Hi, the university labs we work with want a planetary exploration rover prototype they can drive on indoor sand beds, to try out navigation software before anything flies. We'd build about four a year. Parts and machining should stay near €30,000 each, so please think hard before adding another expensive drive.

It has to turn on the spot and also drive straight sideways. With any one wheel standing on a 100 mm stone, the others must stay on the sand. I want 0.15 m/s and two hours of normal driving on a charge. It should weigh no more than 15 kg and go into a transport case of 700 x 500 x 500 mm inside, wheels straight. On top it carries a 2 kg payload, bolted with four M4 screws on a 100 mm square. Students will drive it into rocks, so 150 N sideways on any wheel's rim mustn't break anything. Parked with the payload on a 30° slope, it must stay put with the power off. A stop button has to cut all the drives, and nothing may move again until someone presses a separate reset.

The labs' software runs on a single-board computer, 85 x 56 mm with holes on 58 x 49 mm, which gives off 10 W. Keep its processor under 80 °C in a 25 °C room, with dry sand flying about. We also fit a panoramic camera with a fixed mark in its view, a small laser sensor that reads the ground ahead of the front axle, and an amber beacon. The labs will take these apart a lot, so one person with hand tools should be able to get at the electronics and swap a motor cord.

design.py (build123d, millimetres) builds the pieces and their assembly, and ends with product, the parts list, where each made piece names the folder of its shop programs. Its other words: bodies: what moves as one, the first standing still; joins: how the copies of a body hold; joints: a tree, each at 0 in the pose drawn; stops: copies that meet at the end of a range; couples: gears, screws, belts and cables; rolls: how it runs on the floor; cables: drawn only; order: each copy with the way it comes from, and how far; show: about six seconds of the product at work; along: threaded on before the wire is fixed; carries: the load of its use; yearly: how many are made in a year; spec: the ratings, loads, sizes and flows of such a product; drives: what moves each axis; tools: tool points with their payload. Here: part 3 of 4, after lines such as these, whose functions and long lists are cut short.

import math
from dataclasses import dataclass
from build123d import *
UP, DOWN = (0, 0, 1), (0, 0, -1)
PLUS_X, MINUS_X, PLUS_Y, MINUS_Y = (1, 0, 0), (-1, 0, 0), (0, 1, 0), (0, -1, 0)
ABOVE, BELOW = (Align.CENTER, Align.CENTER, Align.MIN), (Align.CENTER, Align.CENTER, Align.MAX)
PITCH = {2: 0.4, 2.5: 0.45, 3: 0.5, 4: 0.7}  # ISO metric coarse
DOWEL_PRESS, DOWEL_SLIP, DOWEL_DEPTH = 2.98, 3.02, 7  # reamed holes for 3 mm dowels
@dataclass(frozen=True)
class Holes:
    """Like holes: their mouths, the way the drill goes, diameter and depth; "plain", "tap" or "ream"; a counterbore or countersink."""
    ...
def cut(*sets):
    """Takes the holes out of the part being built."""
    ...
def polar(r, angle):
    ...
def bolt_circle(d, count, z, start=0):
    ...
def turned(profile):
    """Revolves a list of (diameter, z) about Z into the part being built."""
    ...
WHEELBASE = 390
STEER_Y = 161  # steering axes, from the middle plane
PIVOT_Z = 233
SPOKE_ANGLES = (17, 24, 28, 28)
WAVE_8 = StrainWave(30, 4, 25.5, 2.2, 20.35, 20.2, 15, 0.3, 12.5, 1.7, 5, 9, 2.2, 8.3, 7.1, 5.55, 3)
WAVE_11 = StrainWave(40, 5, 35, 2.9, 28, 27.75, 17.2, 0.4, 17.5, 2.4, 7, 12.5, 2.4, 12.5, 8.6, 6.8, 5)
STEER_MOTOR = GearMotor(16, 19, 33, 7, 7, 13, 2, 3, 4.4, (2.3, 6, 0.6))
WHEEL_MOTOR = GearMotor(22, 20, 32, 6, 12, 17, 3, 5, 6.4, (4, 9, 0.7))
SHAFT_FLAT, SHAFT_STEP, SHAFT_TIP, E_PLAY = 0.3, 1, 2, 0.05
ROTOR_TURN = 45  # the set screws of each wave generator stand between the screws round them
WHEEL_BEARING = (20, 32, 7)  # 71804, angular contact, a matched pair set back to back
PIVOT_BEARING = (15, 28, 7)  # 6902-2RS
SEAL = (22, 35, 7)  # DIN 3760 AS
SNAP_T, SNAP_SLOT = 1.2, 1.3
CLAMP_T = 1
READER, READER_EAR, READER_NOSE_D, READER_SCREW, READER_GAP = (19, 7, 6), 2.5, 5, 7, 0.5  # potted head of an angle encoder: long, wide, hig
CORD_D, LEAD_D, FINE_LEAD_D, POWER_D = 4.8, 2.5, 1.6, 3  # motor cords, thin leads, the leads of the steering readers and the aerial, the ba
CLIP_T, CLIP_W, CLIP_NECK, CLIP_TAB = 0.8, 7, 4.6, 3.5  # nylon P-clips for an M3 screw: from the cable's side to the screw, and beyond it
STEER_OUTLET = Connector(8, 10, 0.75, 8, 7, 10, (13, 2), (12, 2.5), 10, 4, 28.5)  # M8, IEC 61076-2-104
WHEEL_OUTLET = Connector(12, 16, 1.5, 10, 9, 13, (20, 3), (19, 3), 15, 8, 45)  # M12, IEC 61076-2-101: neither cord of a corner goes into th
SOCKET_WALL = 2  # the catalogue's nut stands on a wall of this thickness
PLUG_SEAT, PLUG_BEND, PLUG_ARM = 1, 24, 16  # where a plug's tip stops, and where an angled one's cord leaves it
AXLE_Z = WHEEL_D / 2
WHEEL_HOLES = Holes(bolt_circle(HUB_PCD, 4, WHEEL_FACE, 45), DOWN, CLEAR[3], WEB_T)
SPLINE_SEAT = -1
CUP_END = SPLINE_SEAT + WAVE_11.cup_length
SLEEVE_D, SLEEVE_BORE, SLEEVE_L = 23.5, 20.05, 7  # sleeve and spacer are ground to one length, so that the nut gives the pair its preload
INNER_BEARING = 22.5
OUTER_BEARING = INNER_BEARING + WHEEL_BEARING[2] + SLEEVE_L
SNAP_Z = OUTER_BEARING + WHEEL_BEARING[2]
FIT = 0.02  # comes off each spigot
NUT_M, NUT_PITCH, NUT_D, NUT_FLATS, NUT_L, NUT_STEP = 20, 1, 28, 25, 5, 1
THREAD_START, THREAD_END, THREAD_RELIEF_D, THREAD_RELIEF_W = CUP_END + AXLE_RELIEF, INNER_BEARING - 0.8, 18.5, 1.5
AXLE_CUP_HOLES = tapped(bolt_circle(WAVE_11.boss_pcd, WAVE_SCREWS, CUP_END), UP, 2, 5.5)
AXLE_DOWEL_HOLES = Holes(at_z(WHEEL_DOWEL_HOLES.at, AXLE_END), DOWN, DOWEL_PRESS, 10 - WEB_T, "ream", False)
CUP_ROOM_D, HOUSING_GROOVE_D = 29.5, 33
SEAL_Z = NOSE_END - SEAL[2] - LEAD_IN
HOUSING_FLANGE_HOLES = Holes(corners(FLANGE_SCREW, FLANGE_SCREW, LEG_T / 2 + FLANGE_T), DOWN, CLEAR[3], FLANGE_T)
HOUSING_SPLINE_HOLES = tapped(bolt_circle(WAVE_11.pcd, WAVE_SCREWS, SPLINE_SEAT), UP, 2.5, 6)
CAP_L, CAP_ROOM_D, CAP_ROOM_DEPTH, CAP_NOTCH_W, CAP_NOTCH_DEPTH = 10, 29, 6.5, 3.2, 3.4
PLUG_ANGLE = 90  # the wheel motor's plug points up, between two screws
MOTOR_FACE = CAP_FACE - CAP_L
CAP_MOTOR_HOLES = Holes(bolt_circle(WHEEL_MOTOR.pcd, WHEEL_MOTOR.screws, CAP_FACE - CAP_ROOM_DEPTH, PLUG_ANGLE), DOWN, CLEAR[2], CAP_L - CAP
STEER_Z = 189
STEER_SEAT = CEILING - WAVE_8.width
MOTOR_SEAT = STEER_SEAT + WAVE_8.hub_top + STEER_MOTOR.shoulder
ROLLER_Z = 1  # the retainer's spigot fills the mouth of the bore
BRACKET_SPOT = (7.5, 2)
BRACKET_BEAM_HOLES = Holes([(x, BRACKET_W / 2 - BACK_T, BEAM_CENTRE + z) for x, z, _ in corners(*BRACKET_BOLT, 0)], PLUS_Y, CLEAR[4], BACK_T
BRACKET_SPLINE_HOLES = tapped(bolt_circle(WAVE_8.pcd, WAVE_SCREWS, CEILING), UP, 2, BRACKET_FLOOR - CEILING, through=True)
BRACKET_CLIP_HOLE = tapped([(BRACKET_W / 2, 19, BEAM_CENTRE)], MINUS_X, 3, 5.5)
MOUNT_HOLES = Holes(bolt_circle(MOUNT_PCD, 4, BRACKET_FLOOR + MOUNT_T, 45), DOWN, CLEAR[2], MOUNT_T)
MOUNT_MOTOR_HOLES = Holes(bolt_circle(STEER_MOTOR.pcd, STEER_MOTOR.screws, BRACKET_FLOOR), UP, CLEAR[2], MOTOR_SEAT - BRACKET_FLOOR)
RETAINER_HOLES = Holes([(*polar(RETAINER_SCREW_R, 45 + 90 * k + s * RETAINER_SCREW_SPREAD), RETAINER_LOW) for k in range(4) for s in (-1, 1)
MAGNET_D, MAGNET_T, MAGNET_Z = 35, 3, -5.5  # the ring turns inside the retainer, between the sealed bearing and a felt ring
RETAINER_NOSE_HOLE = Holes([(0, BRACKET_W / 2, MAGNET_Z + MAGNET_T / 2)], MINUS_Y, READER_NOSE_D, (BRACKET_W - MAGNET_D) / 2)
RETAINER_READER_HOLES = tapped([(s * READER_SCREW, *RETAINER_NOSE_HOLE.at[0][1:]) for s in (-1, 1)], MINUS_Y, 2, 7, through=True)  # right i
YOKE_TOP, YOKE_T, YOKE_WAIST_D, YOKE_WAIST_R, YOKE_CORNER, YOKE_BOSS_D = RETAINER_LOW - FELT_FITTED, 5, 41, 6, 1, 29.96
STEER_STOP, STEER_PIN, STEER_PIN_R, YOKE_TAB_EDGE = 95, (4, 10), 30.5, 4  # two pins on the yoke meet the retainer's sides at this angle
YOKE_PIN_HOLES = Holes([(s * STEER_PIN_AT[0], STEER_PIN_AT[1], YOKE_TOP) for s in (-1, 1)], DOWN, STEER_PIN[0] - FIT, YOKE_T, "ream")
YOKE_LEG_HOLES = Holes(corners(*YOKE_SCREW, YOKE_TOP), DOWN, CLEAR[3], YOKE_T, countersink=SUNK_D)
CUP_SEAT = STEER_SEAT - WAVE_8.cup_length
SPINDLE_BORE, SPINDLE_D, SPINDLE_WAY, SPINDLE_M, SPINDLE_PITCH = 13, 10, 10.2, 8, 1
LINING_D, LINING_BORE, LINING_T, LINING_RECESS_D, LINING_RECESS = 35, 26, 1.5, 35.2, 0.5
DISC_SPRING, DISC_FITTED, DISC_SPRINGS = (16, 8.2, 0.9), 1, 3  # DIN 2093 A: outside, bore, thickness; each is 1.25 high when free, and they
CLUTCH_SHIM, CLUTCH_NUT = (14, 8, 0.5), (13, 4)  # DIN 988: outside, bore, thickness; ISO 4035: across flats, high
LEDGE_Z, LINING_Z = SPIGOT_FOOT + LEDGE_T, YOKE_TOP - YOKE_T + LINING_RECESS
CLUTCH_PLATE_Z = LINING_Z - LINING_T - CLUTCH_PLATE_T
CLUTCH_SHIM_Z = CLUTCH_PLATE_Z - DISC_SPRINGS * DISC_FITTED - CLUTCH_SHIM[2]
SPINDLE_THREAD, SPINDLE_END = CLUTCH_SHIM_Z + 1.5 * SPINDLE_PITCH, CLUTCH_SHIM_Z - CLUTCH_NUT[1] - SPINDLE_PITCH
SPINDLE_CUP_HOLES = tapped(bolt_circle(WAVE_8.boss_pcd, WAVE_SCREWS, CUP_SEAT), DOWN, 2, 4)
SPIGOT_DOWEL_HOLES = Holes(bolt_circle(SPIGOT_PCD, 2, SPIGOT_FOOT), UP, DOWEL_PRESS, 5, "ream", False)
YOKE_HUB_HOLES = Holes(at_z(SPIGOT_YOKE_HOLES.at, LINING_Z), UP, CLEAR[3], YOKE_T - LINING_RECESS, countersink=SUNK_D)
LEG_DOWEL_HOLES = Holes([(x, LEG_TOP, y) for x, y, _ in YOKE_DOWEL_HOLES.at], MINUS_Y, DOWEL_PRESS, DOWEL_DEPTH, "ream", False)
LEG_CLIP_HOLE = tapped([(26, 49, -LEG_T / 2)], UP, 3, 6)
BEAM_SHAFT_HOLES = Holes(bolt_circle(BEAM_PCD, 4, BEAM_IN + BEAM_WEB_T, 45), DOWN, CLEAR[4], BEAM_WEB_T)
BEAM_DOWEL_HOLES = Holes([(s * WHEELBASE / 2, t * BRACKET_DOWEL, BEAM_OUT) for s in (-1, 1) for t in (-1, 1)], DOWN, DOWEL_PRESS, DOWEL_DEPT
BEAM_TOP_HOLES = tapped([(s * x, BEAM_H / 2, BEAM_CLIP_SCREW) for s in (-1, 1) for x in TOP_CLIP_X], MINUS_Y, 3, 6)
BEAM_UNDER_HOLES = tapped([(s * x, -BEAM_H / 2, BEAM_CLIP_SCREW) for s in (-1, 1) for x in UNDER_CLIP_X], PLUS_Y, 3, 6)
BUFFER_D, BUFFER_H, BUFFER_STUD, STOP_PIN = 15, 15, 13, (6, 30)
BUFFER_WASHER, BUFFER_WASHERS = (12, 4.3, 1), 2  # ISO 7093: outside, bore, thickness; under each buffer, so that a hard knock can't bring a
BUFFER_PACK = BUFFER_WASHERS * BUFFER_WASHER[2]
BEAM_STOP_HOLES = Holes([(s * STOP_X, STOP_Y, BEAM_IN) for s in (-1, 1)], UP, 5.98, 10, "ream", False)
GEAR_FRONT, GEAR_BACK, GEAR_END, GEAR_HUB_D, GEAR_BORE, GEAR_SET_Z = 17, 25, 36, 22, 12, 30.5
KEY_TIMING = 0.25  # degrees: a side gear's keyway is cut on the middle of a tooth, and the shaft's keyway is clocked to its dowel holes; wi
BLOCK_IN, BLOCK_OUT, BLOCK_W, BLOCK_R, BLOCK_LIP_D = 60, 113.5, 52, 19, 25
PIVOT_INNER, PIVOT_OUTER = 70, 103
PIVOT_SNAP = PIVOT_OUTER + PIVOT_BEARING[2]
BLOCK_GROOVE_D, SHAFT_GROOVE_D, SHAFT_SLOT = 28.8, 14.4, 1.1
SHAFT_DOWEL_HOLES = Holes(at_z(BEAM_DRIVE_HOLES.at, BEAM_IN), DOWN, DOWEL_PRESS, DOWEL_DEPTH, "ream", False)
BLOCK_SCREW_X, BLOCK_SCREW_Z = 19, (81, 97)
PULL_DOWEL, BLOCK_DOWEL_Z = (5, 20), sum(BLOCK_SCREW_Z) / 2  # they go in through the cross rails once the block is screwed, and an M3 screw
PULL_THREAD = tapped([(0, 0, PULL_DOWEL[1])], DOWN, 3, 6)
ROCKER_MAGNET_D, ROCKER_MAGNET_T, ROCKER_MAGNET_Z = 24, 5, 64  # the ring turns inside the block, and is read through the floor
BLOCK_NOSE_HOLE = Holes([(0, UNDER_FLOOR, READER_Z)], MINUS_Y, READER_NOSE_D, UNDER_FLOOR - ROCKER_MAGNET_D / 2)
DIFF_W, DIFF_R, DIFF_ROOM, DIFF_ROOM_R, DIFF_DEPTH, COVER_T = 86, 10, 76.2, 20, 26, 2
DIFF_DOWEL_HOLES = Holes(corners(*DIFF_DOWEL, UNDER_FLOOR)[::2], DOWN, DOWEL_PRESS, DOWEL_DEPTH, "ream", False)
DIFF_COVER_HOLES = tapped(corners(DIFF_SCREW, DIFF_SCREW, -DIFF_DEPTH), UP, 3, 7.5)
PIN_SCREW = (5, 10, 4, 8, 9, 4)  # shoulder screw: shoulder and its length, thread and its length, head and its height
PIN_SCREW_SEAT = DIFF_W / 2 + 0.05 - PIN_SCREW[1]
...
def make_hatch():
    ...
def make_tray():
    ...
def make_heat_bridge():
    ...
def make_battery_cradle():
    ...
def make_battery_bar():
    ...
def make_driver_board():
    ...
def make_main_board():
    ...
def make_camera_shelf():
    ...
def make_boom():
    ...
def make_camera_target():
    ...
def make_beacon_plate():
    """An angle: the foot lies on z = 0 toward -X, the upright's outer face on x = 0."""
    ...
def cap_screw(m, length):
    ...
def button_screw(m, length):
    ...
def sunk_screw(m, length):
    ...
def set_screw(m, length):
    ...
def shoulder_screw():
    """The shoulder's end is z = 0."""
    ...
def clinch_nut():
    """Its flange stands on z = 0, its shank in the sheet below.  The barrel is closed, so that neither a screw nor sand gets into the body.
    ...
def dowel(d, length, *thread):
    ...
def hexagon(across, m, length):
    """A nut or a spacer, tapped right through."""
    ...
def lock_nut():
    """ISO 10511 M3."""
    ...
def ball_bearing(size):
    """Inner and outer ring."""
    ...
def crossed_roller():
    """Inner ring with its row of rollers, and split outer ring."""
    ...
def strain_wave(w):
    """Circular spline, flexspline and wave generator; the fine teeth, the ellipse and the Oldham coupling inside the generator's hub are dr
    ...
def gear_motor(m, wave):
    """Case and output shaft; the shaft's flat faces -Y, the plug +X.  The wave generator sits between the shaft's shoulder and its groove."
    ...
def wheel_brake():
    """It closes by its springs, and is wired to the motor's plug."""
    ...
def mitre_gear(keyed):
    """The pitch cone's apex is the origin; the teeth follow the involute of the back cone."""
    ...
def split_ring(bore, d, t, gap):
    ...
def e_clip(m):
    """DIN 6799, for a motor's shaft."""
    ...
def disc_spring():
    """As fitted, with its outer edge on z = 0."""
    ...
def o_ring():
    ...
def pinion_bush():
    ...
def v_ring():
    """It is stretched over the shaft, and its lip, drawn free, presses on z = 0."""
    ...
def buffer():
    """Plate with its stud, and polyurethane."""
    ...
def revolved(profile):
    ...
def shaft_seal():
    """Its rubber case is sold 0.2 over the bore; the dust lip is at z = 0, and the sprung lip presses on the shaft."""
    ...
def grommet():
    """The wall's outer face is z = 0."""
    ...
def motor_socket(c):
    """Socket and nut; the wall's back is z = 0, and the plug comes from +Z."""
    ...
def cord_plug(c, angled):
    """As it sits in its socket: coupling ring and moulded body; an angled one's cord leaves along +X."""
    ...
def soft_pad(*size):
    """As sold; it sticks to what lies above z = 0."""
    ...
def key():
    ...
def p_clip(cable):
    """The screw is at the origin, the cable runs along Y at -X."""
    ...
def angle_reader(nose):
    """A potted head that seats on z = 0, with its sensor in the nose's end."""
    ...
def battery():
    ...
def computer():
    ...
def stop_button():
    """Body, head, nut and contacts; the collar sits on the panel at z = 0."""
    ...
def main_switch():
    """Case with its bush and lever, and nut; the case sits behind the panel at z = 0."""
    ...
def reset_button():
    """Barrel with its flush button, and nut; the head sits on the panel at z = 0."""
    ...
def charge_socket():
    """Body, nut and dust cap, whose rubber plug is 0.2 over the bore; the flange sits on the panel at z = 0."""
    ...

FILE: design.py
def camera():
    (foot_d, foot), (head_d, head), cone = CAMERA
    with BuildPart() as unit:
        turned([(0, 0), (foot_d, 0), (foot_d, foot - 1.5), (foot_d - 3, foot - 1.5), (foot_d - 3, foot), (head_d, foot), (head_d, foot + head), (8, foot + head + cone), (0, foot + head + cone)])
        Cylinder(CAMERA_SOCKET[0] / 2, CAMERA_SOCKET[2], align=ABOVE, mode=Mode.SUBTRACT)
        cut(CAMERA_HOLES)
    return unit.part


def camera_plug():
    """Coupling ring and moulded body; the camera's base is z = 0."""
    (m, _, depth), (d, length) = CAMERA_SOCKET, CAMERA_PLUG
    return revolved([(0, depth - 1), (m, depth - 1), (m, 0), (d, 0), (d, 4 - length), (d - 1, 4 - length), (LEAD_D + 1.5, -length), (0, -length)])


def aerial():
    """The stud points along +Z, the whip along +Y."""
    with BuildPart() as unit:
        turned([(0, -AERIAL_AHEAD - 4), (9, -AERIAL_AHEAD - 4), (9, 0), (6, 0), (6, 8), (0, 8)])
        with Locations(Location((0, 0, -AERIAL_AHEAD), (-90, 0, 0))):
            Cone(AERIAL_D / 2 + 0.4, AERIAL_D / 2 - 0.3, AERIAL_L, align=ABOVE)
    return unit.part


def beacon():
    """Foot with its stud, and lens."""
    r = BEACON_D / 2
    with BuildPart() as lens:
        with Locations((0, 0, BEACON_FOOT)):
            Cylinder(r, BEACON_L - BEACON_FOOT, align=ABOVE)
        fillet(lens.edges().group_by(Axis.Z)[-1], r - 2)
        Cylinder(BEACON_NECK / 2, BEACON_FOOT + 12, align=ABOVE, mode=Mode.SUBTRACT)
    return revolved([(0, -8), (BEACON_STUD, -8), (BEACON_STUD, 0), (BEACON_D - 2, 0), (BEACON_D, 1), (BEACON_D, BEACON_FOOT), (BEACON_NECK, BEACON_FOOT), (BEACON_NECK, BEACON_FOOT + 5), (0, BEACON_FOOT + 5)]), lens.part


def ground_sensor():
    with BuildPart() as unit:
        with BuildSketch():
            with Locations((SENSOR[0] / 2 - 6, 5)):
                RectangleRounded(*SENSOR[:2], 9)
        extrude(amount=SENSOR[2])
        cut(SENSOR_HOLES)
    return unit.part


# ================================================================ where the pieces stand

SIDES = [Location((0, 0, PIVOT_Z), (0, 0, turn)) * Rot(90, 0, 0) for turn in (0, 180)]  # left, right
CORNERS = [(-1, -1), (1, -1), (-1, 1), (1, 1)]
CORNER_NAMES = ["front left", "rear left", "front right", "rear right"]
STEERS = [Location((x * WHEELBASE / 2, y * STEER_Y, STEER_Z), (0, 0, 90 + 90 * y)) for x, y in CORNERS]
DRIVES = [s * Location((0, 0, AXLE_Z - STEER_Z), (90, 0, 0)) for s in STEERS]
WHEELS = [d * Rot(0, 0, a) for d, a in zip(DRIVES, SPOKE_ANGLES)]
FLIP = Rot(180, 0, 0)
DIFF = Pos(0, 0, PIVOT_Z)
PINIONS = [DIFF * Rot(0, 90 * s, 0) * Rot(0, 0, 90) for s in (-1, 1)]
FRONT = Plane((-BODY_L / 2, 0, FRAME_Z), x_dir=PLUS_Y, z_dir=PLUS_X).location
REAR = Plane((BODY_L / 2, 0, FRAME_Z), x_dir=MINUS_Y, z_dir=MINUS_X).location
BULKHEAD = Plane((BULKHEAD_X, 0, FRAME_Z), x_dir=PLUS_Y, z_dir=PLUS_X).location
PANELS = [Location((0, y, FRAME_Z), (90, 0, 0)) for y in (-FRAME_W / 2, FRAME_W / 2 + PANEL_T)]
SHELF = Location((-BODY_L / 2, 0, FRAME_Z + SHELF_Z), (0, 0, 180))
BOOM = Plane((-BODY_L / 2, BOOM_Y, FRAME_Z + BOOM_Z), x_dir=MINUS_X, z_dir=PLUS_Y).location
TARGET = BOOM * Pos(0, TARGET_Z - BOOM_Z)
SENSOR_PLACE = BOOM * Pos(*BOOM_TIP, BOOM_T / 2)
BEACON_PLATE = Location((*BEACON_AT, LID_Z + LID_T), (0, 0, BEACON_TURN))
BEACON = BEACON_PLATE * Location((0, 0, BEACON_Z), (0, 90, 0))
DRIVERS = [Location((x, y, BOARD_Z), (0, 0, 180 * (y > 0))) for x, y in DRIVER_AT]
BASE = Pos(0, 0, FLOOR_Z + FLOOR_T)
RAILS = {z: [Pos(0, -FRAME_W / 2, FRAME_Z + z), Pos(0, FRAME_W / 2, FRAME_Z + z) * FLIP] for z in (-RAIL_Z, RAIL_Z)}
CAMERA_PLACE = SHELF * Pos(CAMERA_AHEAD, 0, SHELF_T / 2)
STOP_BUTTON = REAR * Pos(REAR_STOP_HOLE.at[0]) * FLIP
MAIN_SWITCH = REAR * Pos(REAR_SWITCH_HOLE.at[0]) * Pos(0, 0, WALL_SKIN) * FLIP
BATTERY_PLACE, BAR_PLACE = BASE * Pos(BATTERY_X, 0, CRADLE_T), BASE * Pos(BATTERY_X, 0, POST_L)
RESET_BUTTON, CHARGE_SOCKET = (REAR * Pos(hole.at[0]) * FLIP for hole in (REAR_RESET_HOLE, REAR_CHARGE_HOLE))
FLOOR_SOCKETS = [BASE * Pos(x, y) * FLIP for x, y in FLOOR_OUTLETS]
PANEL_SOCKETS = [Plane((x * OUTLET_X, y * FRAME_W / 2, FRAME_Z + OUTLET_Z), x_dir=(x * polar(1, OUTLET_DROOP)[0], 0, -polar(1, OUTLET_DROOP)[1]), z_dir=(0, y, 0)).location for x, y in CORNERS]
STEER_READER = Plane(RETAINER_NOSE_HOLE.at[0], x_dir=PLUS_X, z_dir=PLUS_Y).location
ROCKER_READER = BASE * Pos(FLOOR_READER)
BRIDGE = BASE * Plane(BRIDGE_AT, x_dir=UP, z_dir=MINUS_X).location
ROTOR = Rot(0, 0, ROTOR_TURN)
STEER_WAVE, STEER_MOTOR_PLACE = Pos(0, 0, STEER_SEAT), Pos(0, 0, MOTOR_SEAT)
WHEEL_WAVE, WHEEL_MOTOR_PLACE = Pos(0, 0, SPLINE_SEAT) * FLIP, Pos(0, 0, MOTOR_FACE) * FLIP
STEER_GENERATORS, WHEEL_GENERATORS = [p * ROTOR * STEER_WAVE for p in STEERS], [p * ROTOR * WHEEL_WAVE for p in DRIVES]
CLUTCH_SPRINGS = [Pos(0, 0, CLUTCH_PLATE_Z - (k + k % 2) * DISC_FITTED) * Rot(180 * (1 - k % 2), 0, 0) for k in range(DISC_SPRINGS)]  # the first one's outer edge bears on the plate
BEAM_CLIPS = [Plane(p, x_dir=UP, z_dir=-Vector(h.way)).location for h in (BEAM_TOP_HOLES, BEAM_UNDER_HOLES) for p in h.at]
LEG_CLIP = Pos(LEG_CLIP_HOLE.at[0]) * FLIP
BRACKET_CLIP = Plane(BRACKET_CLIP_HOLE.at[0], x_dir=PLUS_Y, z_dir=PLUS_X).location
BULKHEAD_CLIP = BULKHEAD * Plane(BULKHEAD_CLIP_HOLE.at[0], x_dir=MINUS_X, z_dir=DOWN).location
BOOM_CLIP = BOOM * Plane(BOOM_CLIP_HOLE.at[0], x_dir=MINUS_Y, z_dir=DOWN).location
AERIAL_CLIP = FRONT * Pos(FRONT_CLIP_HOLE.at[0]) * Location((0, 0, WALL_SKIN), 90)
RAIL_DOWELS = [place for h in RAIL_DOWEL_HOLES for place in h.places(-h.depth)]


def every(frames, *places):
    """Each of the places in each of the frames."""
    return [frame * place for frame in frames for place in places]


def on_top(points, z):
    return [Pos(p[0], p[1], z) for p in points]


def underneath(points, z):
    return [Pos(p[0], p[1], z) * FLIP for p in points]


def on_panels(points):
    return [Location((x, s * (FRAME_W / 2 + PANEL_T), FRAME_Z + z), (-90 * s, 0, 0)) for s in (-1, 1) for x, z in points]


def in_hub(wave, length):
    """The wave generator's two set screws: one with its tip on the shaft's flat, one a quarter turn on."""
    return [Rot(0, 0, turn) * Location((0, flat - wave.shaft / 2 - length, wave.set_z), (90, 0, 0)) for turn, flat in ((0, SHAFT_FLAT), (90, 0))]


if __name__ == "__main__":
    steer_spline, steer_cup, steer_generator = strain_wave(WAVE_8)
    wheel_spline, wheel_cup, wheel_generator = strain_wave(WAVE_11)
    steer_case, steer_shaft = gear_motor(STEER_MOTOR, WAVE_8)
    wheel_case, wheel_shaft = gear_motor(WHEEL_MOTOR, WAVE_11)
    roller_inner, roller_outer = crossed_roller()
    wheel_inner, wheel_outer = ball_bearing(WHEEL_BEARING)
    pivot_inner, pivot_outer = ball_bearing(PIVOT_BEARING)
    buffer_stud, buffer_rubber = buffer()
    stop_body, stop_head, stop_nut, stop_contacts = stop_button()
    switch_case, switch_nut = main_switch()
    reset_body, reset_nut = reset_button()
    charge_body, charge_nut, charge_cap = charge_socket()
    beacon_foot, beacon_lens = beacon()
    wheel, axle, sleeve, spacer, axle_nut = make_wheel(), make_wheel_axle(), make_axle_sleeve(), make_bearing_spacer(), make_axle_nut()
    leg, housing, cap, drive_ring = make_leg(), make_drive_housing(), make_motor_cap(), make_drive_clamp_ring()
    bracket, yoke, retainer, steer_ring = make_steering_bracket(), make_steering_yoke(), make_bearing_retainer(), make_steering_clamp_ring()
    motor_flange, steer_hub, felt = make_motor_flange(), make_steering_hub(), make_felt_ring()
    spindle, clutch_washer, clutch_plate, clutch_spring = make_clutch_spindle(), make_clutch_washer(), make_clutch_plate(), disc_spring()
    beam, half_shaft, block, pivot_spacer, axle_tube = make_beam(), make_half_shaft(), make_pivot_block(), make_pivot_spacer(), make_axle_tube()
    top_rail, bottom_rail, panel, driver = make_top_rail(), make_bottom_rail(), make_side_panel(), make_driver_board()
    side_gear, pinion, bush, clip, seal = mitre_gear(True), mitre_gear(False), pinion_bush(), p_clip(CORD_D), shaft_seal()
    steer_reader, rocker_reader = angle_reader(RETAINER_NOSE_HOLE.depth - READER_GAP), angle_reader(FLOOR_T + BLOCK_NOSE_HOLE.depth - READER_GAP)
    caps = {size: cap_screw(*size) for size in [(2, 6), (2, 8), (2, 10), (2.5, 10), (2.5, 12), (2.5, 20), (3, 10), (3, 12), (3, 16), (4, 10), (4, 12), (4, 16), (4, 20)]}
    buttons = {size: button_screw(*size) for size in [(2.5, 6), (3, 6), (3, 8), (3, 10), (4, 10)]}
    sets = {size: set_screw(*size) for size in [(2, 2.5), (2, 4), (4, 5), (4, BLANKING_L)]}
    dowels = {size: dowel(*size) for size in [FRAME_DOWEL, (3, 10), (3, 12), STEER_PIN, STOP_PIN]}
    sunks = {size: sunk_screw(*size) for size in [(3, 10), (3, 12)]}
    standoff, slit = tube(STANDOFF_D, 2.5, STANDOFF_L), grommet()
    wheel_socket, wheel_socket_nut = motor_socket(WHEEL_OUTLET)
    steer_socket, steer_socket_nut = motor_socket(STEER_OUTLET)

    assembly = Compound(children=[
        Pos(0, 0, FLOOR_Z) * make_floor(),  # Floor
        *[p * bottom_rail for p in RAILS[-RAIL_Z]],  # Bottom rail
        *[p * top_rail for p in RAILS[RAIL_Z]],  # Top rail
        *[p * dowels[FRAME_DOWEL] for p in every(RAILS[-RAIL_Z] + RAILS[RAIL_Z], *RAIL_DOWELS)],  # Rail dowel
        *[Pos(BULKHEAD_DOWEL[0], s * (FRAME_W / 2 - BULKHEAD_DOWEL[1]), RAIL_H + FRAME_DOWEL_OUT - FRAME_DOWEL[1]) * BASE * dowels[FRAME_DOWEL] for s in (-1, 1)],  # Bulkhead dowel
        FRONT * make_front_wall(),  # Front wall
        REAR * make_rear_wall(),  # Rear wall
        BULKHEAD * make_bulkhead(),  # Bulkhead
        BULKHEAD_CLIP * p_clip(2 * POWER_D),  # Bulkhead clip
        BULKHEAD_CLIP * Pos(0, 0, 2 * CLIP_T) * buttons[3, 6],  # Bulkhead clip screw
        *[p * panel for p in PANELS],  # Side panel
        Pos(0, 0, LID_Z) * make_lid(),  # Lid
        Pos(0, 0, LID_Z) * make_hatch(),  # Hatch
        *[p * buttons[3, 8] for p in underneath(FLOOR_FRAME_SCREWS, FLOOR_Z)],  # Floor screw
        *[p * caps[3, 12] for p in every([FRONT, REAR], *WALL_RAIL_HOLES.places(-WALL_RAIL_HOLES.counterbore[1]))],  # Wall screw
        *[p * buttons[2.5, 6] for p in on_panels(PANEL_HOLES)],  # Panel screw
        *[p * buttons[2.5, 6] for p in on_top(LID_SCREWS + HATCH_SCREWS, LID_Z + LID_T)],  # Lid screw
        *[p * clinch_nut() for p in underneath(PAYLOAD_NUTS, LID_Z)],  # Payload nut
        *[p * sets[4, BLANKING_L] for p in on_top(PAYLOAD_NUTS, LID_Z + CLINCH[1] - CLINCH_THREAD + BLANKING_L)],  # Blanking screw
        *[p * wheel_socket for p in FLOOR_SOCKETS],  # Wheel socket
        *[p * Pos(0, 0, FLOOR_T - SOCKET_WALL) * wheel_socket_nut for p in FLOOR_SOCKETS],  # Wheel socket nut
        *[p * cord_plug(WHEEL_OUTLET, False) for p in FLOOR_SOCKETS],  # Wheel plug
        *[p * steer_socket for p in PANEL_SOCKETS],  # Steering socket
        *[p * Pos(0, 0, PANEL_T - SOCKET_WALL) * steer_socket_nut for p in PANEL_SOCKETS],  # Steering socket nut
        *[p * cord_plug(STEER_OUTLET, True) for p in PANEL_SOCKETS],  # Steering plug
        *[FRONT * p * slit for p in underneath(FRONT_GROMMETS, 0)],  # Wall grommet
        Pos(*by_beacon(*BEACON_GROMMET), LID_Z + LID_T) * slit,  # Lid grommet
        *[p * hexagon(5.5, 3, TRAY_RISE) for p in on_top(TRAY_POSTS, FLOOR_Z + FLOOR_T)],  # Tray post
        *[p * buttons[3, 8] for p in underneath(TRAY_POSTS, FLOOR_Z)],  # Tray post screw
        Pos(0, 0, TRAY_Z) * make_tray(),  # Tray
        *[p * buttons[3, 6] for p in on_top(TRAY_POSTS, TRAY_Z + TRAY_T)],  # Tray screw
        *[p * standoff for p in on_top(STANDOFFS, TRAY_Z)],  # Board standoff
        *[p * driver for p in DRIVERS],  # Driver board
        Pos(*MAIN_AT, BOARD_Z) * make_main_board(),  # Main board
        Pos(*COMPUTER_AT, BOARD_Z) * computer(),  # Computer
        *[p * buttons[2.5, 6] for p in on_top(STANDOFFS, BOARD_Z + BOARD_T)],  # Board screw
        BRIDGE * make_heat_bridge(),  # Heat bridge
        BASE * Pos(*BRIDGE_AT) * Pos(0, BRIDGE_REACH, BRIDGE_FACE) * soft_pad(*PROCESSOR[:2], GAP_PAD_T),  # Gap pad
        *[p * buttons[4, 10] for p in underneath(FLOOR_BRIDGE_SCREWS, FLOOR_Z)],  # Bridge screw
        BASE * Pos(BATTERY_X, 0) * make_battery_cradle(),  # Battery cradle
        BATTERY_PLACE * battery(),  # Battery
        *[BASE * p * hexagon(7, 4, POST_L) for p in on_top(POSTS, 0)],  # Battery post
        BAR_PLACE * make_battery_bar(),  # Battery bar
        BAR_PLACE * soft_pad(*PAD),  # Battery pad
        *[BASE * p * buttons[4, 10] for p in underneath(POSTS, -FLOOR_T) + on_top(POSTS, POST_L + BAR_T)],  # Battery screw
        STOP_BUTTON * stop_body,  # Stop button body
        STOP_BUTTON * stop_head,  # Stop button head
        STOP_BUTTON * stop_nut,  # Stop button nut
        STOP_BUTTON * stop_contacts,  # Stop button contacts
        MAIN_SWITCH * switch_case,  # Main switch
        MAIN_SWITCH * Pos(0, 0, WALL_SKIN) * switch_nut,  # Main switch nut
        RESET_BUTTON * reset_body,  # Reset button
        RESET_BUTTON * Pos(0, 0, -WALL_SKIN) * FLIP * reset_nut,  # Reset button nut
        CHARGE_SOCKET * charge_body,  # Charge socket
        CHARGE_SOCKET * Pos(0, 0, -WALL_SKIN) * FLIP * charge_nut,  # Charge socket nut
        CHARGE_SOCKET * charge_cap,  # Charge socket cap
        SHELF * make_camera_shelf(),  # Camera shelf
        *[FRONT * p * caps[3, 16] for p in on_top(FRONT_SHELF_HOLES.at, WALL_T)],  # Shelf screw
        CAMERA_PLACE * camera(),  # Camera
        *[SHELF * p * caps[2.5, 10] for p in SHELF_CAMERA_HOLES.places()],  # Camera screw
        CAMERA_PLACE * camera_plug(),  # Camera plug
        FRONT * Pos(*AERIAL_AT) * aerial(),  # Aerial
        FRONT * Pos(*AERIAL_AT, WALL_SKIN) * hexagon(10, 6, 3),  # Aerial nut
        AERIAL_CLIP * p_clip(FINE_LEAD_D),  # Aerial clip
        AERIAL_CLIP * Pos(0, 0, -WALL_SKIN) * FLIP * buttons[3, 10],  # Aerial clip screw
        AERIAL_CLIP * Pos(0, 0, 2 * CLIP_T) * lock_nut(),  # Aerial clip nut
        BOOM * make_boom(),  # Boom
        BOOM_CLIP * p_clip(LEAD_D),  # Boom clip
        BOOM_CLIP * Pos(0, 0, 2 * CLIP_T) * buttons[3, 8],  # Boom clip screw
        *[FRONT * p * caps[4, 16] for p in on_top(FRONT_BOOM_HOLES.at, WALL_T)],  # Boom screw
        TARGET * make_camera_target(),  # Camera target
        *[FRONT * p * caps[3, 16] for p in on_top(FRONT_TARGET_HOLES.at, WALL_T)],  # Target screw
        SENSOR_PLACE * ground_sensor(),  # Ground sensor
        *[BOOM * p * caps[2.5, 12] for p in BOOM_SENSOR_HOLES.places()],  # Sensor screw
        BEACON_PLATE * make_beacon_plate(),  # Beacon plate
        *[BEACON_PLATE * p * caps[3, 10] for p in on_top(PLATE_SCREWS, PLATE_T)],  # Beacon plate screw
        *[BEACON_PLATE * p * lock_nut() for p in underneath(PLATE_SCREWS, -LID_T)],  # Beacon plate nut
        BEACON * beacon_foot,  # Beacon foot
        BEACON * beacon_lens,  # Beacon lens
        BEACON * Pos(0, 0, -PLATE_T) * FLIP * hexagon(16, BEACON_STUD, 5),  # Beacon nut

        DIFF * make_differential_housing(),  # Differential housing
        *[p * caps[4, 10] for p in on_top(FLOOR_DIFF_SCREWS, FLOOR_Z + FLOOR_T)],  # Differential screw
        *[p * dowels[3, 10] for p in underneath(DIFF_DOWEL_HOLES.at, FLOOR_Z + FLOOR_T)],  # Differential dowel
        DIFF * Pos(0, 0, -DIFF_DEPTH - COVER_T) * make_differential_cover(),  # Differential cover

        *[DIFF * p * buttons[3, 8] for p in DIFF_COVER_HOLES.places(COVER_T)],  # Cover screw
        DIFF * Rot(0, 90, 0) * make_cross_pin(),  # Cross pin
        *[p * Pos(0, 0, PIN_SCREW_SEAT) * shoulder_screw() for p in PINIONS],  # Cross pin screw
        *[p * pinion for p in PINIONS],  # Pinion
        *[p * Pos(0, 0, GEAR_END) * bush for p in PINIONS],  # Pinion bush
        *[p * Pos(0, 0, GEAR_FRONT) * tube(BUSH[1], BUSH[0], TOE_BUSH_L, 0.4) for p in PINIONS],  # Toe bush
        *[p * side_gear for p in SIDES],  # Side gear
        *[p * Location((0, (FIT - GEAR_BORE) / 2 - 5, GEAR_SET_Z), (90, 0, 0)) * sets[4, 5] for p in SIDES],  # Gear set screw
        *[p * KEY_SEAT.location * key() for p in SIDES],  # Key
        *[p * half_shaft for p in SIDES],  # Half shaft
        *[p * dowels[3, 12] for p in every(SIDES, *SHAFT_DOWEL_HOLES.places(-DOWEL_DEPTH))],  # Shaft dowel
        *[p * Pos(0, 0, BLOCK_OUT) * v_ring() for p in SIDES],  # V-ring
        *[p * axle_tube for p in SIDES],  # Axle tube
        *[p * Pos(0, 0, O_RING_Z) * o_ring() for p in SIDES],  # Tube O-ring
        *[p * block for p in SIDES],  # Pivot block
        *[BASE * Pos(s * BLOCK_SCREW_X, 0) * make_cross_rail() for s in (-1, 1)],  # Cross rail
        *[BASE * p * caps[4, 20] for p in on_top(FLOOR_BLOCK_SCREWS, CROSS_RAIL[2])],  # Block screw
        *[p * dowel(*PULL_DOWEL, PULL_THREAD) for p in on_top(FLOOR_BLOCK_DOWELS, FLOOR_Z - DOWEL_DEPTH)],  # Block dowel
        *[p * pivot_inner for p in every(SIDES, Pos(0, 0, PIVOT_INNER), Pos(0, 0, PIVOT_OUTER))],  # Pivot bearing inner ring
        *[p * pivot_outer for p in every(SIDES, Pos(0, 0, PIVOT_INNER), Pos(0, 0, PIVOT_OUTER))],  # Pivot bearing outer ring
        *[p * Pos(0, 0, PIVOT_INNER + PIVOT_BEARING[2]) * pivot_spacer for p in SIDES],  # Pivot spacer
        *[p * Pos(0, 0, PIVOT_SNAP) * split_ring(26.2, BLOCK_GROOVE_D, SNAP_T, 5) for p in SIDES],  # Block snap ring
        *[p * Pos(0, 0, PIVOT_INNER - 1) * split_ring(SHAFT_GROOVE_D, 17.2, 1, 3) for p in SIDES],  # Shaft snap ring
        SIDES[0] * Pos(0, 0, ROCKER_MAGNET_Z) * tube(ROCKER_MAGNET_D, PIVOT_BEARING[0] + 2 * FIT, ROCKER_MAGNET_T),  # Rocker encoder ring
        ROCKER_READER * rocker_reader,  # Rocker encoder reader
        *[BASE * p * caps[2, 10] for p in on_top(FLOOR_READER_SCREWS, READER_EAR)],  # Rocker reader screw
        *[p * tube(*BUFFER_WASHER) for p in on_top(BUFFERS, FLOOR_Z - BUFFER_WASHER[2]) + on_top(BUFFERS, FLOOR_Z - BUFFER_PACK)],  # Buffer washer
        *[p * buffer_stud for p in on_top(BUFFERS, FLOOR_Z - BUFFER_PACK)],  # Buffer stud
        *[p * buffer_rubber for p in on_top(BUFFERS, FLOOR_Z - BUFFER_PACK)],  # Buffer
        *[p * beam for p in SIDES],  # Beam
        *[p * caps[4, 12] for p in every(SIDES, *BEAM_SHAFT_HOLES.places())],  # Beam screw
        *[p * dowels[STOP_PIN] for p in every(SIDES, *BEAM_STOP_HOLES.places(-BEAM_STOP_HOLES.depth))],  # Stop pin
        *[p * dowels[3, 12] for p in every(SIDES, *BEAM_DOWEL_HOLES.places(-BEAM_DOWEL_HOLES.depth))],  # Beam dowel
        *[p * clip for p in every(SIDES, *BEAM_CLIPS)],  # Beam clip
        *[p * Pos(0, 0, 2 * CLIP_T) * buttons[3, 6] for p in every(SIDES, *BEAM_CLIPS)],  # Beam clip screw

        *[p * bracket for p in STEERS],  # Steering bracket
        *[p * caps[4, 12] for p in every(STEERS, *BRACKET_BEAM_HOLES.places(-BRACKET_SPOT[1]))],  # Bracket screw
        *[p * BRACKET_CLIP * p_clip(FINE_LEAD_D) for p in STEERS],  # Bracket clip
        *[p * BRACKET_CLIP * Pos(0, 0, 2 * CLIP_T) * buttons[3, 6] for p in STEERS],  # Bracket clip screw
        *[p * motor_flange for p in STEERS],  # Motor flange
        *[p * caps[2, 6] for p in every(STEERS, *MOUNT_HOLES.places())],  # Flange screw
        *[p * STEER_MOTOR_PLACE * steer_case for p in STEERS],  # Steering motor
        *[p * ROTOR * STEER_MOTOR_PLACE * steer_shaft for p in STEERS],  # Steering motor shaft
        *[p * caps[2, 6] for p in every(STEERS, *MOUNT_MOTOR_HOLES.places())],  # Steering motor screw
        *[p * steer_generator for p in STEER_GENERATORS],  # Steering wave generator
        *[p * sets[2, 2.5] for p in every(STEER_GENERATORS, *in_hub(WAVE_8, 2.5))],  # Steering set screw
        *[p * Pos(0, 0, -STEER_MOTOR.clip[2]) * e_clip(STEER_MOTOR) for p in STEER_GENERATORS],  # Steering E-clip
        *[p * STEER_WAVE * steer_spline for p in STEERS],  # Steering circular spline
        *[p * caps[2, 8] for p in every(STEERS, *BRACKET_SPLINE_HOLES.places(WAVE_8.width))],  # Steering spline screw
        *[p * STEER_WAVE * steer_cup for p in STEERS],  # Steering flexspline
        *[p * Pos(0, 0, CUP_SEAT + WAVE_8.boss_t) * steer_ring for p in STEERS],  # Steering clamp ring
        *[p * caps[2, 6] for p in every(STEERS, *SPINDLE_CUP_HOLES.places(WAVE_8.boss_t + CLAMP_T))],  # Steering cup screw
        *[p * steer_hub for p in STEERS],  # Steering hub
        *[p * dowels[3, 10] for p in every(STEERS, *SPIGOT_DOWEL_HOLES.places(-SPIGOT_DOWEL_HOLES.depth))],  # Hub dowel
        *[p * yoke for p in STEERS],  # Steering yoke
        *[p * sunks[3, 10] for p in every(STEERS, *YOKE_HUB_HOLES.places())],  # Hub screw
        *[p * spindle for p in STEERS],  # Clutch spindle
        *[p * Pos(0, 0, LEDGE_Z) * clutch_washer for p in STEERS],  # Clutch washer
        *[p * Pos(0, 0, LINING_Z - LINING_T) * tube(LINING_D, LINING_BORE, LINING_T) for p in STEERS],  # Clutch lining
        *[p * Pos(0, 0, CLUTCH_PLATE_Z) * clutch_plate for p in STEERS],  # Clutch plate
        *[p * clutch_spring for p in every(STEERS, *CLUTCH_SPRINGS)],  # Clutch spring
        *[p * Pos(0, 0, CLUTCH_SHIM_Z) * tube(*CLUTCH_SHIM) for p in STEERS],  # Clutch shim
        *[p * Pos(0, 0, CLUTCH_SHIM_Z) * FLIP * hexagon(CLUTCH_NUT[0], SPINDLE_M, CLUTCH_NUT[1]) for p in STEERS],  # Clutch nut
        *[p * dowels[STEER_PIN] for p in every(STEERS, *YOKE_PIN_HOLES.places(-YOKE_T))],  # Steering stop pin
        *[p * Pos(0, 0, YOKE_TOP) * felt for p in STEERS],  # Felt ring
        *[p * Pos(0, 0, ROLLER_Z) * roller_inner for p in STEERS],  # Steering bearing inner ring
        *[p * Pos(0, 0, ROLLER_Z) * roller_outer for p in STEERS],  # Steering bearing outer ring
        *[p * retainer for p in STEERS],  # Bearing retainer
        *[p * caps[3, 12] for p in every(STEERS, *RETAINER_HOLES.places(-RETAINER_HOLES.counterbore[1]))],  # Retainer screw
        *[p * Pos(0, 0, MAGNET_Z) * tube(MAGNET_D, YOKE_BOSS_D + 2 * FIT, MAGNET_T) for p in STEERS],  # Steering encoder ring
        *[p * STEER_READER * steer_reader for p in STEERS],  # Steering encoder reader
        *[p * caps[2, 6] for p in every(STEERS, *RETAINER_READER_HOLES.places(READER_EAR))],  # Steering reader screw
        *[p * sunks[3, 12] for p in every(STEERS, *YOKE_LEG_HOLES.places())],  # Yoke screw

        *[p * leg for p in DRIVES],  # Leg
        *[p * dowels[3, 10] for p in every(DRIVES, *LEG_DOWEL_HOLES.places(-DOWEL_DEPTH))],  # Leg dowel
        *[p * LEG_CLIP * clip for p in DRIVES],  # Leg clip
        *[p * LEG_CLIP * Pos(0, 0, 2 * CLIP_T) * buttons[3, 6] for p in DRIVES],  # Leg clip screw
        *[p * housing for p in DRIVES],  # Drive housing
        *[p * caps[3, 10] for p in every(DRIVES, *HOUSING_FLANGE_HOLES.places())],  # Housing screw
        *[p * cap for p in DRIVES],  # Motor cap
        *[p * caps[2.5, 20] for p in every(DRIVES, *HOUSING_SPLINE_HOLES.places(WAVE_11.width + CAP_L))],  # Cap screw
        *[p * Rot(0, 0, PLUG_ANGLE) * WHEEL_MOTOR_PLACE * wheel_case for p in DRIVES],  # Wheel motor
        *[p * WHEEL_MOTOR_PLACE * wheel_brake() for p in DRIVES],  # Wheel brake
        *[p * ROTOR * WHEEL_MOTOR_PLACE * wheel_shaft for p in DRIVES],  # Wheel motor shaft
        *[p * caps[2, 6] for p in every(DRIVES, *CAP_MOTOR_HOLES.places())],  # Wheel motor screw
        *[p * wheel_generator for p in WHEEL_GENERATORS],  # Wheel wave generator
        *[p * sets[2, 4] for p in every(WHEEL_GENERATORS, *in_hub(WAVE_11, 4))],  # Wheel set screw
        *[p * Pos(0, 0, -WHEEL_MOTOR.clip[2]) * e_clip(WHEEL_MOTOR) for p in WHEEL_GENERATORS],  # Wheel E-clip
        *[p * WHEEL_WAVE * wheel_spline for p in DRIVES],  # Wheel circular spline
        *[p * WHEEL_WAVE * wheel_cup for p in WHEELS],  # Wheel flexspline
        *[p * Pos(0, 0, CUP_END - WAVE_11.boss_t - CLAMP_T) * drive_ring for p in WHEELS],  # Drive clamp ring
        *[p * caps[2, 8] for p in every(WHEELS, *AXLE_CUP_HOLES.places(WAVE_11.boss_t + CLAMP_T))],  # Wheel cup screw
        *[p * axle for p in WHEELS],  # Wheel axle
        *[p * dowels[3, 10] for p in every(WHEELS, *AXLE_DOWEL_HOLES.places(-AXLE_DOWEL_HOLES.depth))],  # Axle dowel
        *[p * wheel_inner for p in every(DRIVES, Pos(0, 0, INNER_BEARING), Pos(0, 0, OUTER_BEARING))],  # Wheel bearing inner ring
        *[p * wheel_outer for p in every(DRIVES, Pos(0, 0, INNER_BEARING), Pos(0, 0, OUTER_BEARING))],  # Wheel bearing outer ring
        *[p * Pos(0, 0, OUTER_BEARING - SLEEVE_L) * sleeve for p in DRIVES],  # Axle sleeve
        *[p * Pos(0, 0, INNER_BEARING - NUT_L) * axle_nut for p in DRIVES],  # Axle nut
        *[p * Pos(0, 0, OUTER_BEARING - SLEEVE_L) * spacer for p in DRIVES],  # Bearing spacer
        *[p * Pos(0, 0, SNAP_Z) * split_ring(29.8, HOUSING_GROOVE_D, SNAP_T, 6) for p in DRIVES],  # Housing snap ring
        *[p * Pos(0, 0, SEAL_Z + SEAL[2]) * FLIP * seal for p in DRIVES],  # Wheel seal
        *[p * wheel for p in WHEELS],  # Wheel
        *[p * buttons[3, 10] for p in every(WHEELS, *WHEEL_HOLES.places())],  # Wheel screw
    ])

# ================================================================ the product

GOLD, BLACK, BARE = "#d2aa1e anodised aluminium", "#1e1e1c anodised aluminium", "aluminium"
AL, AL_SHEET, STAINLESS = "aluminium 6061-T6", "aluminium 5052-H32", "stainless steel 303"


def threads(holes, m=None):
    m = m or holes.d
    return [{"male": False, "d": m, "pitch": PITCH[m], "from": list(p), "to": list(Vector(p) + Vector(holes.way) * holes.depth)} for p in holes.at]


def axial_thread(male, d, pitch, start, end):
    return [{"male": male, "d": d, "pitch": pitch, "from": [0, 0, start], "to": [0, 0, end]}]


def made(name, material, finish):
    return {name: {"folder": name.lower().replace(" ", "_"), "material": material, "finish": finish}}


def unit(name, material, finish, grams, **more):
    return {"bought": name, "material": material, "finish": finish, "grams": grams, **more}


def standard(size, *names, finish="stainless steel"):
    return {name: {"bought": size, "finish": finish} for name in names}


def reducer(axis, name, wave, grams):
    r, wall = wave.shaft / 2, (wave.hub_d - wave.shaft) / 2
    hub = threads(Holes([(0, -r, wave.set_z)], MINUS_Y, 2, wall)) + threads(Holes([(r, 0, wave.set_z)], PLUS_X, 2, wall))
    return {f"{axis} circular spline": unit(name, "cast iron", "grey steel", grams[0]),
            f"{axis} flexspline": unit(name, "alloy steel", "bright steel", grams[1], flexible=True),
            f"{axis} wave generator": unit(name, "bearing steel", "bright steel", grams[2], threads=hub)}


def motor(axis, name, m, grams):
    return {f"{axis} motor": unit(name, "steel", "black paint", grams[0], threads=threads(Holes(bolt_circle(m.pcd, m.screws, 0), UP, 2, 4.5))),
            f"{axis} motor shaft": unit(name, "stainless steel", "bright steel", grams[1])}


def encoder(axis, name, grams):
    return {f"{axis} encoder ring": unit(name, "stainless steel", "dark grey plastic", grams), f"{axis} encoder reader": unit(name, "pa6", "black plastic", 1.5)}


def cord_clip(cable, grams):
    return unit(f"nylon P-clip {cable:g} mm, 7 wide, M3, black", "pa6", "black plastic", grams, flexible=True)


def cord_set(axis, c, way, amps, grams):
    """A socket in the body's wall, with its lead to the driver board, and the plug of the cord to the motor."""
    name = f"circular connector M{c.m} A, 8 pins, panel, rear mount, 30 V, {amps} A"
    return {f"{axis} socket": unit(name, "brass", "nickel", grams[0], threads=axial_thread(True, c.thread, c.pitch, 0, c.front) + axial_thread(False, c.m, 1, c.front, PLUG_SEAT)),
            f"{axis} socket nut": unit(name, "brass", "nickel", grams[1], threads=axial_thread(False, c.thread, c.pitch, SOCKET_WALL, SOCKET_WALL + c.nut[1])),
            f"{axis} plug": unit(f"moulded cable plug M{c.m} A, 8 pins, {way}, 30 V, {amps} A", "pa6", "black plastic", grams[2], threads=axial_thread(True, c.m, 1, PLUG_SEAT, c.front - 0.5))}


def snap_ring(name, grams):
    return unit(name, "spring steel", "blackened spring steel", grams, flexible=True)


STOP_NAME = "emergency stop button 16 mm, 30 mm head, twist release, 2 NC"
SWITCH_NAME = "battery toggle switch, SPST, 15 A 28 V DC, bush M12"
ROLLER_NAME = "crossed roller bearing 25 x 41 x 8, split outer ring, 3.83 kN, sealed"
BUFFER_NAME = "polyurethane buffer with stud 15 x 15, M4 x 13, 90 Shore A, 60 kg"
BEACON_NAME = "LED beacon 30 mm, amber, 24 V 1 W, stud M10"
WHEEL_MOTOR_NAME = "planetary gear motor 22 mm, 18 V, 11 W, 4.4 to 1, 1810 rpm, 0.052 N m, encoder, spring-applied brake 0.01 N m 12 V 1.5 W"
WHEEL_BEARING_NAME = "angular contact ball bearing 71804, 20 x 32 x 7, 25 degrees, matched for light preload"
PIVOT_BEARING_NAME = "ball bearing 6902-2RS, 15 x 28 x 7, sealed both sides"
RESET_NAME = "sealed push button 12 mm, 1 NO, flush, 36 V 2 A"
CHARGE_NAME = "DC barrel socket, panel 5.5 x 2.5, M12, 30 V 5 A, with dust cap"
GROMMET = unit("rubber grommet, slit, for a 12 mm hole, 12 x 8, 2 mm panel", "rubber", "black rubber", 1, flexible=True)
HIGH_TENSILE = "blackened steel"  # class 12.9; the bright screws are A2-70.  All screws under the floor and in the corners go in with medium threadlocker

PIECES = {
    **made("Wheel", AL, BARE), **made("Wheel axle", "stainless steel 420", "stainless steel"), **made("Axle sleeve", STAINLESS, "stainless steel"), **made("Bearing spacer", STAINLESS, "stainless steel"),
    **made("Drive housing", AL, BARE), **made("Motor cap", AL, BARE), **made("Drive clamp ring", "stainless steel 304", "stainless steel"), **made("Leg", AL, BARE),
    **made("Steering bracket", AL, BARE), **made("Bearing retainer", AL, BARE), **made("Steering yoke", "aluminium 7075-T6", BARE), **made("Steering clamp ring", "stainless steel 304", "stainless steel"),
    **made("Beam", AL, GOLD), **made("Half shaft", STAINLESS, "stainless steel"), **made("Pivot block", AL, BARE), **made("Pivot spacer", AL, BARE),
    **made("Differential housing", AL, BARE), **made("Differential cover", AL_SHEET, BARE), **made("Cross pin", "hardened shaft steel", "bright steel"), **made("Cross rail", AL, BARE),
    **made("Floor", AL, BLACK), **made("Top rail", AL, GOLD), **made("Bottom rail", AL, GOLD), **made("Front wall", AL, GOLD), **made("Rear wall", AL, GOLD), **made("Bulkhead", AL, GOLD),
    **made("Side panel", AL_SHEET, BLACK), **made("Lid", AL_SHEET, GOLD), **made("Hatch", AL_SHEET, "#b08a16 anodised aluminium"), **made("Tray", AL_SHEET, BARE),
    **made("Battery cradle", "PETG", "black plastic"), **made("Battery bar", AL_SHEET, BARE), **made("Driver board", "FR4", "green plastic"), **made("Main board", "FR4", "green plastic"),
    **made("Camera shelf", AL, BARE), **made("Boom", AL, GOLD), **made("Camera target", AL, GOLD), **made("Beacon plate", AL_SHEET, GOLD),
    **made("Motor flange", AL, BARE), **made("Steering hub", "aluminium 7075-T6", BARE), **made("Felt ring", "felt", "grey felt"), **made("Axle tube", AL, BARE), **made("Axle nut", STAINLESS, "stainless steel"),
    **made("Clutch spindle", STAINLESS, "stainless steel"), **made("Clutch washer", "phosphor bronze", "bronze"), **made("Clutch plate", "stainless steel 304", "stainless steel"), **made("Heat bridge", AL, BARE),

    **motor("Steering", "planetary gear motor 16 mm, 24 V, 4.5 W, 19 to 1, 630 rpm, 0.06 N m, encoder", STEER_MOTOR, (54, 0.9)),
    **motor("Wheel", WHEEL_MOTOR_NAME, WHEEL_MOTOR, (108, 3)), "Wheel brake": unit(WHEEL_MOTOR_NAME, "steel", "black paint", 30),
    **reducer("Steering", "strain wave reducer, cup component set 8, 100 to 1, 2.4 N m, Oldham hub", WAVE_8, (13, 5.1, 7.8)),
    **reducer("Wheel", "strain wave reducer, cup component set 11, 100 to 1, 5 N m, Oldham hub", WAVE_11, (25, 10, 15)),
    **encoder("Steering", "magnetic encoder ring 35, bore 30, and potted reader, absolute 14 bit, 3.3 V", 5),
    **encoder("Rocker", "magnetic encoder ring 24, bore 15, and potted reader, absolute 14 bit, 3.3 V", 9),
    **cord_set("Wheel", WHEEL_OUTLET, "straight", 2, (20, 2.8, 12)), **cord_set("Steering", STEER_OUTLET, "angled", 1.5, (5.8, 1, 4)),
    "Steering bearing inner ring": unit(ROLLER_NAME, "bearing steel", "bright steel", 21),
    "Steering bearing outer ring": unit(ROLLER_NAME, "bearing steel", "bright steel", 29),
    "Wheel bearing inner ring": unit(WHEEL_BEARING_NAME, "bearing steel", "bright steel", 7), "Wheel bearing outer ring": unit(WHEEL_BEARING_NAME, "bearing steel", "bright steel", 11),
    "Pivot bearing inner ring": unit(PIVOT_BEARING_NAME, "bearing steel", "bright steel", 6), "Pivot bearing outer ring": unit(PIVOT_BEARING_NAME, "bearing steel", "bright steel", 10),
    "Wheel seal": unit("rotary shaft seal 22 x 35 x 7, type AS, nbr", "rubber NBR", "black rubber", 9),
    "V-ring": unit("V-ring seal V-28A, nbr", "rubber NBR", "black rubber", 2.4),
    "Cross pin screw": unit("shoulder screw 5 x 10, M4, 12.9", "alloy steel 12.9", "blackened steel", 4, threads=axial_thread(True, PIN_SCREW[2], PITCH[PIN_SCREW[2]], -2, -PIN_SCREW[3])),
    "Housing snap ring": snap_ring("bore snap ring SB 32 x 1.2, groove 33 x 1.3", 1.4),
    "Block snap ring": snap_ring("bore snap ring SB 28 x 1.2, groove 28.8 x 1.3", 1),
    "Shaft snap ring": snap_ring("shaft snap ring SW 15 x 1, groove 14.4 x 1.1", 0.5),
    "Side gear": unit(f"mitre gear, module 1.5, 30 teeth, bore 12, keyway timed to the middle of a tooth within {KEY_TIMING} degrees, hardened", "steel C45", "blackened steel", 93,
                      threads=threads(Holes([(0, -GEAR_HUB_D / 2, GEAR_SET_Z)], PLUS_Y, 4, (GEAR_HUB_D - GEAR_BORE) / 2))),
    "Pinion": unit("mitre gear, module 1.5, 30 teeth, bore 12, hardened", "steel C45", "blackened steel", 95),
    "Pinion bush": unit("flanged sintered bush 8 x 12 x 12, flange 16 x 2", "sintered bronze", "bronze", 6.1),
    "Toe bush": unit("sintered bronze bush 8 x 12 x 8", "sintered bronze", "bronze", 3.3),
    "Stop pin": unit("hardened dowel pin 6 m6 x 30, steel, ISO 8734", "hardened steel", "bright steel", 6.7),
    "Steering stop pin": unit("hardened dowel pin 4 m6 x 10, steel, ISO 8734", "hardened steel", "bright steel", 1),
    "Block dowel": unit("pull dowel pin 5 m6 x 20, hardened steel, inner thread M3, DIN 7979 D", "hardened steel", "bright steel", 2.7, threads=threads(PULL_THREAD)),
    "Payload nut": unit("blind self-clinching nut M4, closed end, for a 5.4 hole", "stainless steel", "stainless steel", 1.7, threads=axial_thread(False, 4, PITCH[4], -CLINCH[1], CLINCH_THREAD - CLINCH[1])),
    "Clutch lining": unit("friction lining ring 35 x 26 x 1.5, resin-bonded, dry running, friction 0.36", "phenolic friction material", "#4a4038 plastic", 1.2),
    "Clutch spring": unit("disc spring DIN 2093 A, 16 x 8.2 x 0.9, 1010 N", "spring steel 51CrV4", "blackened spring steel", 1.05),
    "Clutch shim": unit("shim ring 8 x 14 x 0.5, steel, DIN 988", "steel", "bright steel", 0.4),
    "Gap pad": unit("self-adhesive thermal gap pad 16 x 16 x 2, soft silicone, 6 W/m K", "silicone", "light blue rubber", 1.6),
    "Key": unit("parallel key DIN6885 A 4 x 4 x 16, steel C45", "steel C45", "bright steel", 1.9),
    "Buffer stud": unit(BUFFER_NAME, "zinc steel", "zinc steel", 2.6, threads=axial_thread(True, 4, PITCH[4], 0, BUFFER_STUD)),
    "Buffer": unit(BUFFER_NAME, "TPU", "black rubber", 3),
    "Buffer washer": unit("large washer M4, 12 x 4.3 x 1, stainless steel, ISO 7093", "stainless steel", "stainless steel", 0.8),
    "Beam clip": cord_clip(CORD_D, 0.3), "Leg clip": cord_clip(CORD_D, 0.3), "Bracket clip": cord_clip(FINE_LEAD_D, 0.2), "Bulkhead clip": cord_clip(2 * POWER_D, 0.3),
    "Boom clip": cord_clip(LEAD_D, 0.2), "Aerial clip": cord_clip(FINE_LEAD_D, 0.2), "Wall grommet": GROMMET, "Lid grommet": GROMMET,
    "Tray post": unit("hexagon standoff M3 x 15, female-female, 5.5 across flats, brass", "brass", "brass", 2.7, threads=axial_thread(False, 3, PITCH[3], 0, 6) + axial_thread(False, 3, PITCH[3], TRAY_RISE, TRAY_RISE - 6)),
    "Battery post": unit("hexagon standoff M4 x 80, female-female, 7 across flats, brass", "brass", "brass", 26, threads=axial_thread(False, 4, PITCH[4], 0, 12) + axial_thread(False, 4, PITCH[4], POST_L, POST_L - 12)),
    "Battery pad": unit("self-adhesive EPDM foam strip 20 x 10, 100 long", "foam", "black rubber", 2.6),
    "Battery": unit("lithium-ion battery pack 6S3P, 22.2 V, 7.5 Ah, with protection board, thermistor, charge port and 10 A blade fuse", "PVC", "dark blue plastic", 950),
    "Computer": unit("single-board computer 85 x 56 with radio, 5 V 10 W", "FR4", "green plastic", 55),
    "Stop button body": unit(STOP_NAME, "pa6", "black plastic", 5, threads=axial_thread(True, 16, 1, -9.5, -0.5)),
    "Stop button head": unit(STOP_NAME, "pa6", "red plastic", 6),
    "Stop button nut": unit(STOP_NAME, "pa6", "grey plastic", 0.5, threads=axial_thread(False, 16, 1, -5.9, -2)),
    "Stop button contacts": unit(STOP_NAME, "pa6", "black plastic", 8),
    "Main switch": unit(SWITCH_NAME, "bakelite", "black plastic", 22, threads=axial_thread(True, 12, 1, 0, 12)),
    "Main switch nut": unit(SWITCH_NAME, "brass", "nickel", 1, threads=axial_thread(False, 12, 1, 0, 3)),
    "Reset button": unit(RESET_NAME, "stainless steel 304", "stainless steel", 5.8, threads=axial_thread(True, 12, 0.75, 0, -12)),
    "Reset button nut": unit(RESET_NAME, "brass", "nickel", 1.1, threads=axial_thread(False, 12, 0.75, 0, 3)),
    "Charge socket": unit(CHARGE_NAME, "pa6", "black plastic", 2.6, threads=axial_thread(True, 12, 1, -14, 0)),
    "Charge socket nut": unit(CHARGE_NAME, "brass", "nickel", 2.1, threads=axial_thread(False, 12, 1, 0, 4.3)),
    "Charge socket cap": unit(CHARGE_NAME, "rubber", "black rubber", 0.5),
    "Camera": unit("panoramic USB camera 23 x 53, 5 V 1 W", "aluminium", "aluminium", 38, threads=threads(CAMERA_HOLES) + axial_thread(False, *CAMERA_SOCKET[:2], 0, CAMERA_SOCKET[2])),
    "Camera plug": unit("moulded cable plug M5 A, 4 pins, straight, 30 V, 1 A", "pa6", "black plastic", 1, threads=axial_thread(True, *CAMERA_SOCKET[:2], CAMERA_SOCKET[2] - 1, 0)),
    "Ground sensor": unit("laser distance sensor 32 x 20 x 10, 3.3 V 0.1 W", "ABS", "black plastic", 9, threads=threads(SENSOR_HOLES)),
    "Aerial": unit("2.4 GHz aerial, right angle, stud M6", "TPE", "black plastic", 6, threads=axial_thread(True, 6, 0.75, 0, 8)),
    "Beacon foot": unit(BEACON_NAME, "PC", "white plastic", 14, threads=axial_thread(True, BEACON_STUD, 0.75, -8, 0) + axial_thread(True, BEACON_NECK, 1, BEACON_FOOT, BEACON_FOOT + 5)),
    "Beacon lens": unit(BEACON_NAME, "PC", "#f08a10 plastic", 8, threads=axial_thread(False, BEACON_NECK, 1, BEACON_FOOT, BEACON_FOOT + 6)),

    **standard("ISO4762 M2x6", "Steering motor screw", "Steering cup screw", "Wheel motor screw", finish=HIGH_TENSILE),
    **standard("ISO4762 M2x6", "Flange screw", "Steering reader screw"), **standard("ISO4762 M2x10", "Rocker reader screw"),
    **standard("ISO4762 M2x8", "Steering spline screw", "Wheel cup screw", finish=HIGH_TENSILE),
    **standard("ISO4762 M2.5x20", "Cap screw", finish=HIGH_TENSILE), **standard("ISO4762 M4x16", "Boom screw", finish=HIGH_TENSILE),
    **standard("ISO4762 M2.5x10", "Camera screw"), **standard("ISO4762 M2.5x12", "Sensor screw"), **standard("ISO4762 M3x10", "Housing screw", "Beacon plate screw"),
    **standard("ISO4762 M3x12", "Wall screw", "Retainer screw"), **standard("ISO4762 M3x16", "Shelf screw", "Target screw"),
    **standard("ISO4762 M4x10", "Differential screw"), **standard("ISO4762 M4x12", "Beam screw", "Bracket screw"), **standard("ISO4762 M4x20", "Block screw"),
    **standard("ISO7380 M2.5x6", "Panel screw", "Lid screw", "Board screw"),
    **standard("ISO7380 M3x6", "Tray screw", "Beam clip screw", "Leg clip screw", "Bracket clip screw", "Bulkhead clip screw"), **standard("ISO7380 M3x8", "Floor screw", "Tray post screw", "Cover screw", "Boom clip screw"),
    **standard("ISO7380 M3x10", "Aerial clip screw"), **standard("ISO7380 M3x10", "Wheel screw", finish=HIGH_TENSILE), **standard("ISO7380 M4x10", "Battery screw", "Bridge screw"),
    **standard("ISO10642 M3x12", "Yoke screw"), **standard("ISO10642 M3x10", "Hub screw"), **standard("ISO4035 M8x1", "Clutch nut"),
    **standard("ISO4026 M2x2.5", "Steering set screw"), **standard("ISO4026 M2x4", "Wheel set screw"), **standard("ISO4026 M4x8", "Blanking screw"), **standard("ISO4026 M4x5", "Gear set screw"),
    **standard("ISO2338 3x10", "Differential dowel", "Leg dowel", "Axle dowel", "Hub dowel"), **standard("ISO2338 3x12", "Beam dowel", "Shaft dowel"),
    **standard("ISO2338 2x8", "Rail dowel", "Bulkhead dowel"), **standard("ORING 45x1.5", "Tube O-ring", finish="black rubber"),
    **standard("DIN6799 2.3", "Steering E-clip", finish="blackened steel"), **standard("DIN6799 4", "Wheel E-clip", finish="blackened steel"),
    **standard("STANDOFF M2.5x8", "Board standoff"), **standard("ISO10511 M3", "Beacon plate nut", "Aerial clip nut"), **standard("ISO4035 M6x0.75", "Aerial nut"), **standard("ISO4035 M10x0.75", "Beacon nut"),
}
PIECES["Wheel axle"]["threads"] = axial_thread(True, NUT_M, NUT_PITCH, THREAD_START, THREAD_END)
PIECES["Axle nut"]["threads"] = axial_thread(False, NUT_M, NUT_PITCH, 0, NUT_L)
PIECES["Clutch spindle"]["threads"] = axial_thread(True, SPINDLE_M, SPINDLE_PITCH, SPINDLE_END, SPINDLE_THREAD)
